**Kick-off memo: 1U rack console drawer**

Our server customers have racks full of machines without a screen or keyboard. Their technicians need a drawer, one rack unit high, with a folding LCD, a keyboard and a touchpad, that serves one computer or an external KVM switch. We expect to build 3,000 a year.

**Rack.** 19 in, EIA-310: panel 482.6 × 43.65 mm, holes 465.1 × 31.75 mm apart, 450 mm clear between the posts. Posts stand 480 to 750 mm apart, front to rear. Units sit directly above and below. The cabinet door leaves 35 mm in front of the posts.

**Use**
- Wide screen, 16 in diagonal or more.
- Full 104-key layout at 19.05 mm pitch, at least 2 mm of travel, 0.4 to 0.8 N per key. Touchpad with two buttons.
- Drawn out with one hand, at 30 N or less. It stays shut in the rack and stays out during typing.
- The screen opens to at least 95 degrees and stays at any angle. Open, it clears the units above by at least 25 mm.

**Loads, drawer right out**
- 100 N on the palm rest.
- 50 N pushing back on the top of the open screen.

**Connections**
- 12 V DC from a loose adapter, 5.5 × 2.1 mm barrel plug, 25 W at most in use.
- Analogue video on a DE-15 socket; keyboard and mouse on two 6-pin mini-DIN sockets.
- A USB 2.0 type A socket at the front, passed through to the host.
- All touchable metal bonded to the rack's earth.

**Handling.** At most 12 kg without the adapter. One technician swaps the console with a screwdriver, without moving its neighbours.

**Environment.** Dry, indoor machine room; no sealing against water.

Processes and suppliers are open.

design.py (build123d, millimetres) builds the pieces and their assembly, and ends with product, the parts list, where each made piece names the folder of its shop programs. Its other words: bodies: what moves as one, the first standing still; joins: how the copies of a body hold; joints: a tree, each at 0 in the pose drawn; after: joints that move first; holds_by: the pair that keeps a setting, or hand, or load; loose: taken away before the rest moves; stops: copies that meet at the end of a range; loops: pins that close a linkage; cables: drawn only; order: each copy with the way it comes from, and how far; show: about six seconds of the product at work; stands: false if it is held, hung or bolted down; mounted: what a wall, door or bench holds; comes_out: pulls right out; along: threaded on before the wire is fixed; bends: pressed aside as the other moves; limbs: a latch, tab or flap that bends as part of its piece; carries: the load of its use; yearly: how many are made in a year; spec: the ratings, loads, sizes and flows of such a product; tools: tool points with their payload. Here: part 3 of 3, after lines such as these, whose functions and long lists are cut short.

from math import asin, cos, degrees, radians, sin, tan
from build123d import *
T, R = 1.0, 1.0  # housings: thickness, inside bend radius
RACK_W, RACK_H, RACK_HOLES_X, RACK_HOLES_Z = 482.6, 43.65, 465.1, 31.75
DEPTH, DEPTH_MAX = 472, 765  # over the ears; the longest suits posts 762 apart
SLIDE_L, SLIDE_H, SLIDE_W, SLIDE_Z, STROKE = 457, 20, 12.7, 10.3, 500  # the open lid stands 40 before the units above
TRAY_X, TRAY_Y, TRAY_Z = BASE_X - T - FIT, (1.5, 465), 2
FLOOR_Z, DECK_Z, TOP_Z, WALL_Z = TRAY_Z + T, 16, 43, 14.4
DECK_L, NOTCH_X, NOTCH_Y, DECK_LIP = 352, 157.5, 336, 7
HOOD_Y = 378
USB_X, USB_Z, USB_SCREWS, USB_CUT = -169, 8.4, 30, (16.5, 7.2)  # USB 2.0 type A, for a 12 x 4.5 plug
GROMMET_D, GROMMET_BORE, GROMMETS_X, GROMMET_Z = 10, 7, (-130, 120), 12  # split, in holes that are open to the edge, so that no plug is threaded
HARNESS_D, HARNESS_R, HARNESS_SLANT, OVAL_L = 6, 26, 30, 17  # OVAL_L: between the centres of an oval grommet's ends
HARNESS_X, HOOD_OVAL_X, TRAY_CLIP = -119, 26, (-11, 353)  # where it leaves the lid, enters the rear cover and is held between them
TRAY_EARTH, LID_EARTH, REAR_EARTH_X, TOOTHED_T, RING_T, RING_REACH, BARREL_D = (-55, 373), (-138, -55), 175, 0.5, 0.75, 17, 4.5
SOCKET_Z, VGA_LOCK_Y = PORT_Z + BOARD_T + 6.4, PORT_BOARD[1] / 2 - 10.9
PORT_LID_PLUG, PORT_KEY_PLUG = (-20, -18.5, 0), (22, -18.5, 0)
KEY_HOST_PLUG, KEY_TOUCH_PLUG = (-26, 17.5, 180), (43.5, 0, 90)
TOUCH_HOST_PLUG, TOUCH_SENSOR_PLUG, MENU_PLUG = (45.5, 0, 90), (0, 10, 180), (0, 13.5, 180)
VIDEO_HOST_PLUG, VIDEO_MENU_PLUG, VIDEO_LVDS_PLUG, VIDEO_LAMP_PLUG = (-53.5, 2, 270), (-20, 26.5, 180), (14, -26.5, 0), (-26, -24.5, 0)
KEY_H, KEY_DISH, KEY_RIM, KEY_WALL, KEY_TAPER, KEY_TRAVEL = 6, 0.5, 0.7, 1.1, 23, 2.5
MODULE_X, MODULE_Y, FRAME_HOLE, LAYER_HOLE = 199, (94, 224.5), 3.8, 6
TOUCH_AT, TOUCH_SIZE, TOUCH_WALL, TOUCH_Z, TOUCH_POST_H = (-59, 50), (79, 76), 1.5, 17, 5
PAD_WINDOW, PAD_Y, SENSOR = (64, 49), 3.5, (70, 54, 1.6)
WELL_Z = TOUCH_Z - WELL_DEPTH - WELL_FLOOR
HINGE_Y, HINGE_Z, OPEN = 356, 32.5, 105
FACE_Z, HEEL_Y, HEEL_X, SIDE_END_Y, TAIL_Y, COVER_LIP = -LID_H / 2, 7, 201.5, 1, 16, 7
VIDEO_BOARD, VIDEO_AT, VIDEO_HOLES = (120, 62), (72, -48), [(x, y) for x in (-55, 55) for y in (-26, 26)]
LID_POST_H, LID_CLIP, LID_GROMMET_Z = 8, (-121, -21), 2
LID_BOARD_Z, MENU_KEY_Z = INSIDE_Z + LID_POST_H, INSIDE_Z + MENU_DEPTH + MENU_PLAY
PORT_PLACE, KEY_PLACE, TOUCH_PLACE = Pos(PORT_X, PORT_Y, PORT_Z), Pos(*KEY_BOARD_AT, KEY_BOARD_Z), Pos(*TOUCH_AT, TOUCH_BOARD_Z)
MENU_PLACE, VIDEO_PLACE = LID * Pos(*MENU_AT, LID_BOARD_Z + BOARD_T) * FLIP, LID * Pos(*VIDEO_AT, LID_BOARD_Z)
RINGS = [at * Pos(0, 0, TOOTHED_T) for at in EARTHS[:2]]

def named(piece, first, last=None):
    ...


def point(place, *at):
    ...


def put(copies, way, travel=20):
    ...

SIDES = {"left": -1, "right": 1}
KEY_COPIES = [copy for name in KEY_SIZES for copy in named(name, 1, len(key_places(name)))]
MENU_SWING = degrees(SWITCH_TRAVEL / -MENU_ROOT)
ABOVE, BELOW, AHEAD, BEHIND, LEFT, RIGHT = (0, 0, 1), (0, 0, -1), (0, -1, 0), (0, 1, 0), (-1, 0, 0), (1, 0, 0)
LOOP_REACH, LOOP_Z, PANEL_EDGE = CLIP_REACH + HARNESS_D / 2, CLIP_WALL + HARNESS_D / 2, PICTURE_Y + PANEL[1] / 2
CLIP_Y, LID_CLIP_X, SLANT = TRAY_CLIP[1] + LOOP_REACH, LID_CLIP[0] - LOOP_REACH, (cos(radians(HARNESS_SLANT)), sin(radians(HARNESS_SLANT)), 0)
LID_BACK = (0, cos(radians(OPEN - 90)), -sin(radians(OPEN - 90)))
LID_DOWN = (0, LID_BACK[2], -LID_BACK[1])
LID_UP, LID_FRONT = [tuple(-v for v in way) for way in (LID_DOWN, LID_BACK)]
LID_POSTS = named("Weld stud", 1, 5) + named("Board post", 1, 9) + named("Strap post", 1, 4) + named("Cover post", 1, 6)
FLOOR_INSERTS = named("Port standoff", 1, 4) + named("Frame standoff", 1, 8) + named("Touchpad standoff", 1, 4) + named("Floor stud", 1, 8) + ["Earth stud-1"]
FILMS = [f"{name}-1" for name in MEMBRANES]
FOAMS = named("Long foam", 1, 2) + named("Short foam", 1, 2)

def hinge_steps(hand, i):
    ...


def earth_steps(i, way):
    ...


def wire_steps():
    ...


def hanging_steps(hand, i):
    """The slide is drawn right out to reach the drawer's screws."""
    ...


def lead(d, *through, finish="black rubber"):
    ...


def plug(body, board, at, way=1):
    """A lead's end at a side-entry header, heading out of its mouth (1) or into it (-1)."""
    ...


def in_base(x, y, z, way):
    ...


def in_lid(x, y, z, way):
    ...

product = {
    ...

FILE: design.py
    "cables": [
        # the harness to the lid is three 75 ohm mini-coax and nine wires in a braided sleeve, drawn as one cable
        lead(HARNESS_D, plug("lid", VIDEO_PLACE, VIDEO_HOST_PLUG), in_lid(-25, LID_CLIP[1] - 5 - HARNESS_R, 4, LEFT), in_lid(LID_CLIP_X + HARNESS_R, LID_CLIP[1] - 5 - HARNESS_R, 4, LEFT),
             *[in_lid(LID_CLIP_X, LID_CLIP[1] + y, LID_BOARD_Z + LOOP_Z, BEHIND) for y in (-5, 5)], in_lid(HARNESS_X, HEEL_Y - T / 2, LID_GROMMET_Z, SLANT),
             *[in_base(TRAY_CLIP[0] + x, CLIP_Y, FLOOR_Z + LOOP_Z, RIGHT) for x in (-5, 5)], in_base(HOOD_OVAL_X, HOOD_Y + T / 2, GROMMET_Z, SLANT), plug("drawer", PORT_PLACE, PORT_LID_PLUG, -1)),
        lead(2, ["lid", point(RINGS[1], -RING_REACH, 0, BARREL_D / 2), LID_DOWN], in_lid(HARNESS_X - 11.5, HEEL_Y - T / 2, LID_GROMMET_Z, BEHIND),
             ["drawer", point(RINGS[0], -RING_REACH, 0, BARREL_D / 2), RIGHT]),
        lead(3.5, plug("drawer", PORT_PLACE, PORT_KEY_PLUG), in_base(GROMMETS_X[1], HOOD_Y, GROMMET_Z, AHEAD), in_base(GROMMETS_X[1], DECK_L, FLOOR_Z + 3, AHEAD),
             plug("drawer", KEY_PLACE, KEY_HOST_PLUG, -1)),
        lead(2.5, plug("drawer", TOUCH_PLACE, TOUCH_HOST_PLUG), in_base(30, 72, 8, RIGHT), in_base(185, 72, 10, RIGHT), in_base(MODULE_X + 1.5, 88, 12.5, BEHIND),
             in_base(MODULE_X + 1.5, 238, 10, BEHIND), plug("drawer", KEY_PLACE, KEY_TOUCH_PLUG, -1)),
        lead(1.5, plug("drawer", TOUCH_PLACE, TOUCH_SENSOR_PLUG), in_base(TOUCH_AT[0], TOUCH_AT[1] + 24, WELL_Z - SENSOR[2], ABOVE)),
        lead(3.5, in_base(USB_X, 26, USB_Z, BEHIND), in_base(-MODULE_X - 1.5, 85, 12.5, BEHIND), in_base(-MODULE_X - 1.5, 230, 12.5, BEHIND), in_base(GROMMETS_X[0], 290, FLOOR_Z + 3, BEHIND),
             in_base(GROMMETS_X[0], DECK_L, FLOOR_Z + 3, BEHIND), in_base(GROMMETS_X[0], HOOD_Y, GROMMET_Z, BEHIND), in_base(USB_X, TRAY_Y[1] - 26, SOCKET_Z, BEHIND)),
        lead(3, plug("lid", VIDEO_PLACE, VIDEO_LVDS_PLUG), in_lid(VIDEO_AT[0] + VIDEO_LVDS_PLUG[0], PANEL_EDGE, 0, AHEAD)),
        lead(2.5, plug("lid", VIDEO_PLACE, VIDEO_LAMP_PLUG), in_lid(VIDEO_AT[0] + VIDEO_LAMP_PLUG[0], PANEL_EDGE, 0, AHEAD)),
        lead(2, plug("lid", MENU_PLACE, MENU_PLUG), in_lid(-50, -34, -6, RIGHT), in_lid(25, -7, -3, RIGHT), plug("lid", VIDEO_PLACE, VIDEO_MENU_PLUG, -1)),
    ],
    "order": [
        {"put": ["Tray-1"]}, put(["Cross beam-1"], ABOVE), put(FLOOR_INSERTS, BELOW), put(["Clinch nut-5"], AHEAD),
        *[put([copy], ABOVE) for copy in ("Backplate-1", *named("Contact pad", 1, 2), *FILMS, "Dome mat-1", "Key frame-1")],
        put(named("Key frame screw", 1, 8), ABOVE), *wire_steps(), put(KEY_COPIES, ABOVE),

        put(["Keyboard controller-1", "Cable clip-1"], ABOVE), put(named("Floor screw", 1, 6), ABOVE), *earth_steps(1, ABOVE),
        {"group": "touchpad board", "steps": [{"put": ["Touchpad board-1"]}, put(named("Switch body", 1, 2) + named("Switch button", 1, 2), ABOVE), put(named("Sensor foam", 1, 2), ABOVE)]},
        {"group": "touchpad", "steps": [{"put": ["Touchpad bezel-1"]}, put(named("Touchpad button", 1, 2), BELOW), put(["Touch sensor-1"], BELOW)]},
        put(["@touchpad board"], ABOVE), put(["@touchpad"], ABOVE), put(named("Touchpad screw", 1, 4), ABOVE),
        {"put": ["Port board-1"], "path": [[0, -8, 0], [0, 0, 45]]}, put(named("Port board screw", 1, 4), ABOVE, 45),
        {"put": ["Host socket-1"], "path": [[0, -5, 0], [0, 0, 40]]}, put(named("Flush screw", 6, 7), BEHIND),
        hinge_steps("left", 1), hinge_steps("right", 2),
        {"group": "menu board", "steps": [{"put": ["Menu board-1"]}, put(named("Switch body", 3, 7) + named("Switch button", 3, 7), LID_FRONT)]},
        {"group": "lid", "steps": [
            {"put": ["Bezel-1"]}, put(LID_POSTS, LID_BACK, 30), put(["Handle-1"], LID_UP), put(named("Bumper", 1, 2), LID_FRONT),
            {"put": named("Handle screw", 1, 2), "path": [[10 * v for v in LID_DOWN], [30 * v for v in LID_BACK]]},
            put(FOAMS[:2], LID_BACK, 30), put([*FOAMS[2:], "Menu key-1"], LID_BACK, 30), put(["LCD panel-1"], LID_BACK, 30),
            put([*named("Panel strap", 1, 2), "Video board-1"], LID_BACK, 30), put(["@menu board"], LID_BACK, 30),
            put(named("Strap screw", 1, 4) + named("Lid board screw", 1, 8), LID_BACK, 30),
            put(["@left hinge"], LID_BACK, 110), put(["@right hinge"], LID_BACK, 110), put(named("Stud nut", 9, 12), LID_BACK, 30),
            put(named("Flush screw", 16, 17), LEFT), put(named("Flush screw", 18, 19), RIGHT)]},
        put(["@lid"], ABOVE, 60), put(named("Stud nut", 1, 8), ABOVE),
        # the harness, which lies in the tray's clip, and the bonding lead are fitted before the covers go on
        put(["Oval grommet-2"], LID_DOWN, 8), put(["Cable clip-2"], LID_BACK), put(["Lid board screw-9"], LID_BACK), *earth_steps(2, LID_BACK),
        {"put": ["Lid cover-1"], "path": [[COVER_LIP * v for v in LID_BACK], [30 * v for v in LID_UP], [30 * v for v in LID_BACK]]}, put(named("Flush screw", 10, 15), LID_BACK),
        {"group": "rear cover", "steps": [{"put": ["Rear cover-1"]}, put(["Grommet-1", "Grommet-2", "Oval grommet-1"], AHEAD)]},
        {"put": ["@rear cover"], "path": [[0, 20, 0], [0, 0, 45], [0, 90, 0]]}, put(["Flush screw-20"], LEFT), put(["Flush screw-21"], RIGHT),
        put(named("Cord clip", 1, 4), BEHIND), put(named("Cord clip screw", 1, 4), BEHIND), put(["Toothed washer-3"], BEHIND), put(["Earth screw-1"], BEHIND),
        {"group": "deck", "steps": [
            {"put": ["Deck-1"]}, put(named("Deck post", 1, 5), BELOW), put(named("Light pipe", 1, 3), ABOVE), put(["Palm pad left-1", "Palm pad right-1"], ABOVE),
            put(["USB socket-1"], BELOW), put(named("Flush screw", 8, 9), AHEAD)]},
        {"put": ["@deck"], "path": [[0, 0, 5], [0, -12, 0], [0, 0, 40]]}, put(named("Flush screw", 1, 5), BELOW),
        *hanging_steps("left", 1), *hanging_steps("right", 2),
        put(["Rear bracket left-1", "Rear bracket right-1"], BEHIND, DEPTH), put(["Dust plug-1"], AHEAD),
    ],
    "show": [{"move": {"lid": OPEN}, "seconds": 1}, {"move": {name: STROKE / 2 for name in ("middle rail left", "middle rail right", "drawer")}, "seconds": 1.5}, {"move": {"lid": 0}, "seconds": 1.5},
             {"move": {"menu key-3": MENU_SWING}, "seconds": 0.3}, {"light": True, "seconds": 0.7},
             {"move": {"space bar-1": KEY_TRAVEL, "shift key-1": KEY_TRAVEL}, "seconds": 0.5}, {"move": {"space bar-1": 0, "shift key-1": 0, "menu key-3": 0}, "seconds": 0.5}],
    "carries": [{"on": ["Palm pad left-1", "Palm pad right-1"], "newtons": 100}],
    "stands": False, "mounted": [f"{name} bracket {hand}-1" for name in ("Side", "Rear") for hand in SIDES],
    "spec": {"loads": [{"on": "Handle-1", "newtons": 50, "way": LID_BACK}], "size": [RACK_W, DEPTH, None], "grams": 10000, "mates": [["Side bracket right-1", "rack 19 1U"]], "volts": 12, "watts": 18,
             "swap": {"pull": AHEAD, "grip": "Handle-1", "tools": True}},  # the handle draws the drawer; the console leaves the same way once the rack's front screws are out
}
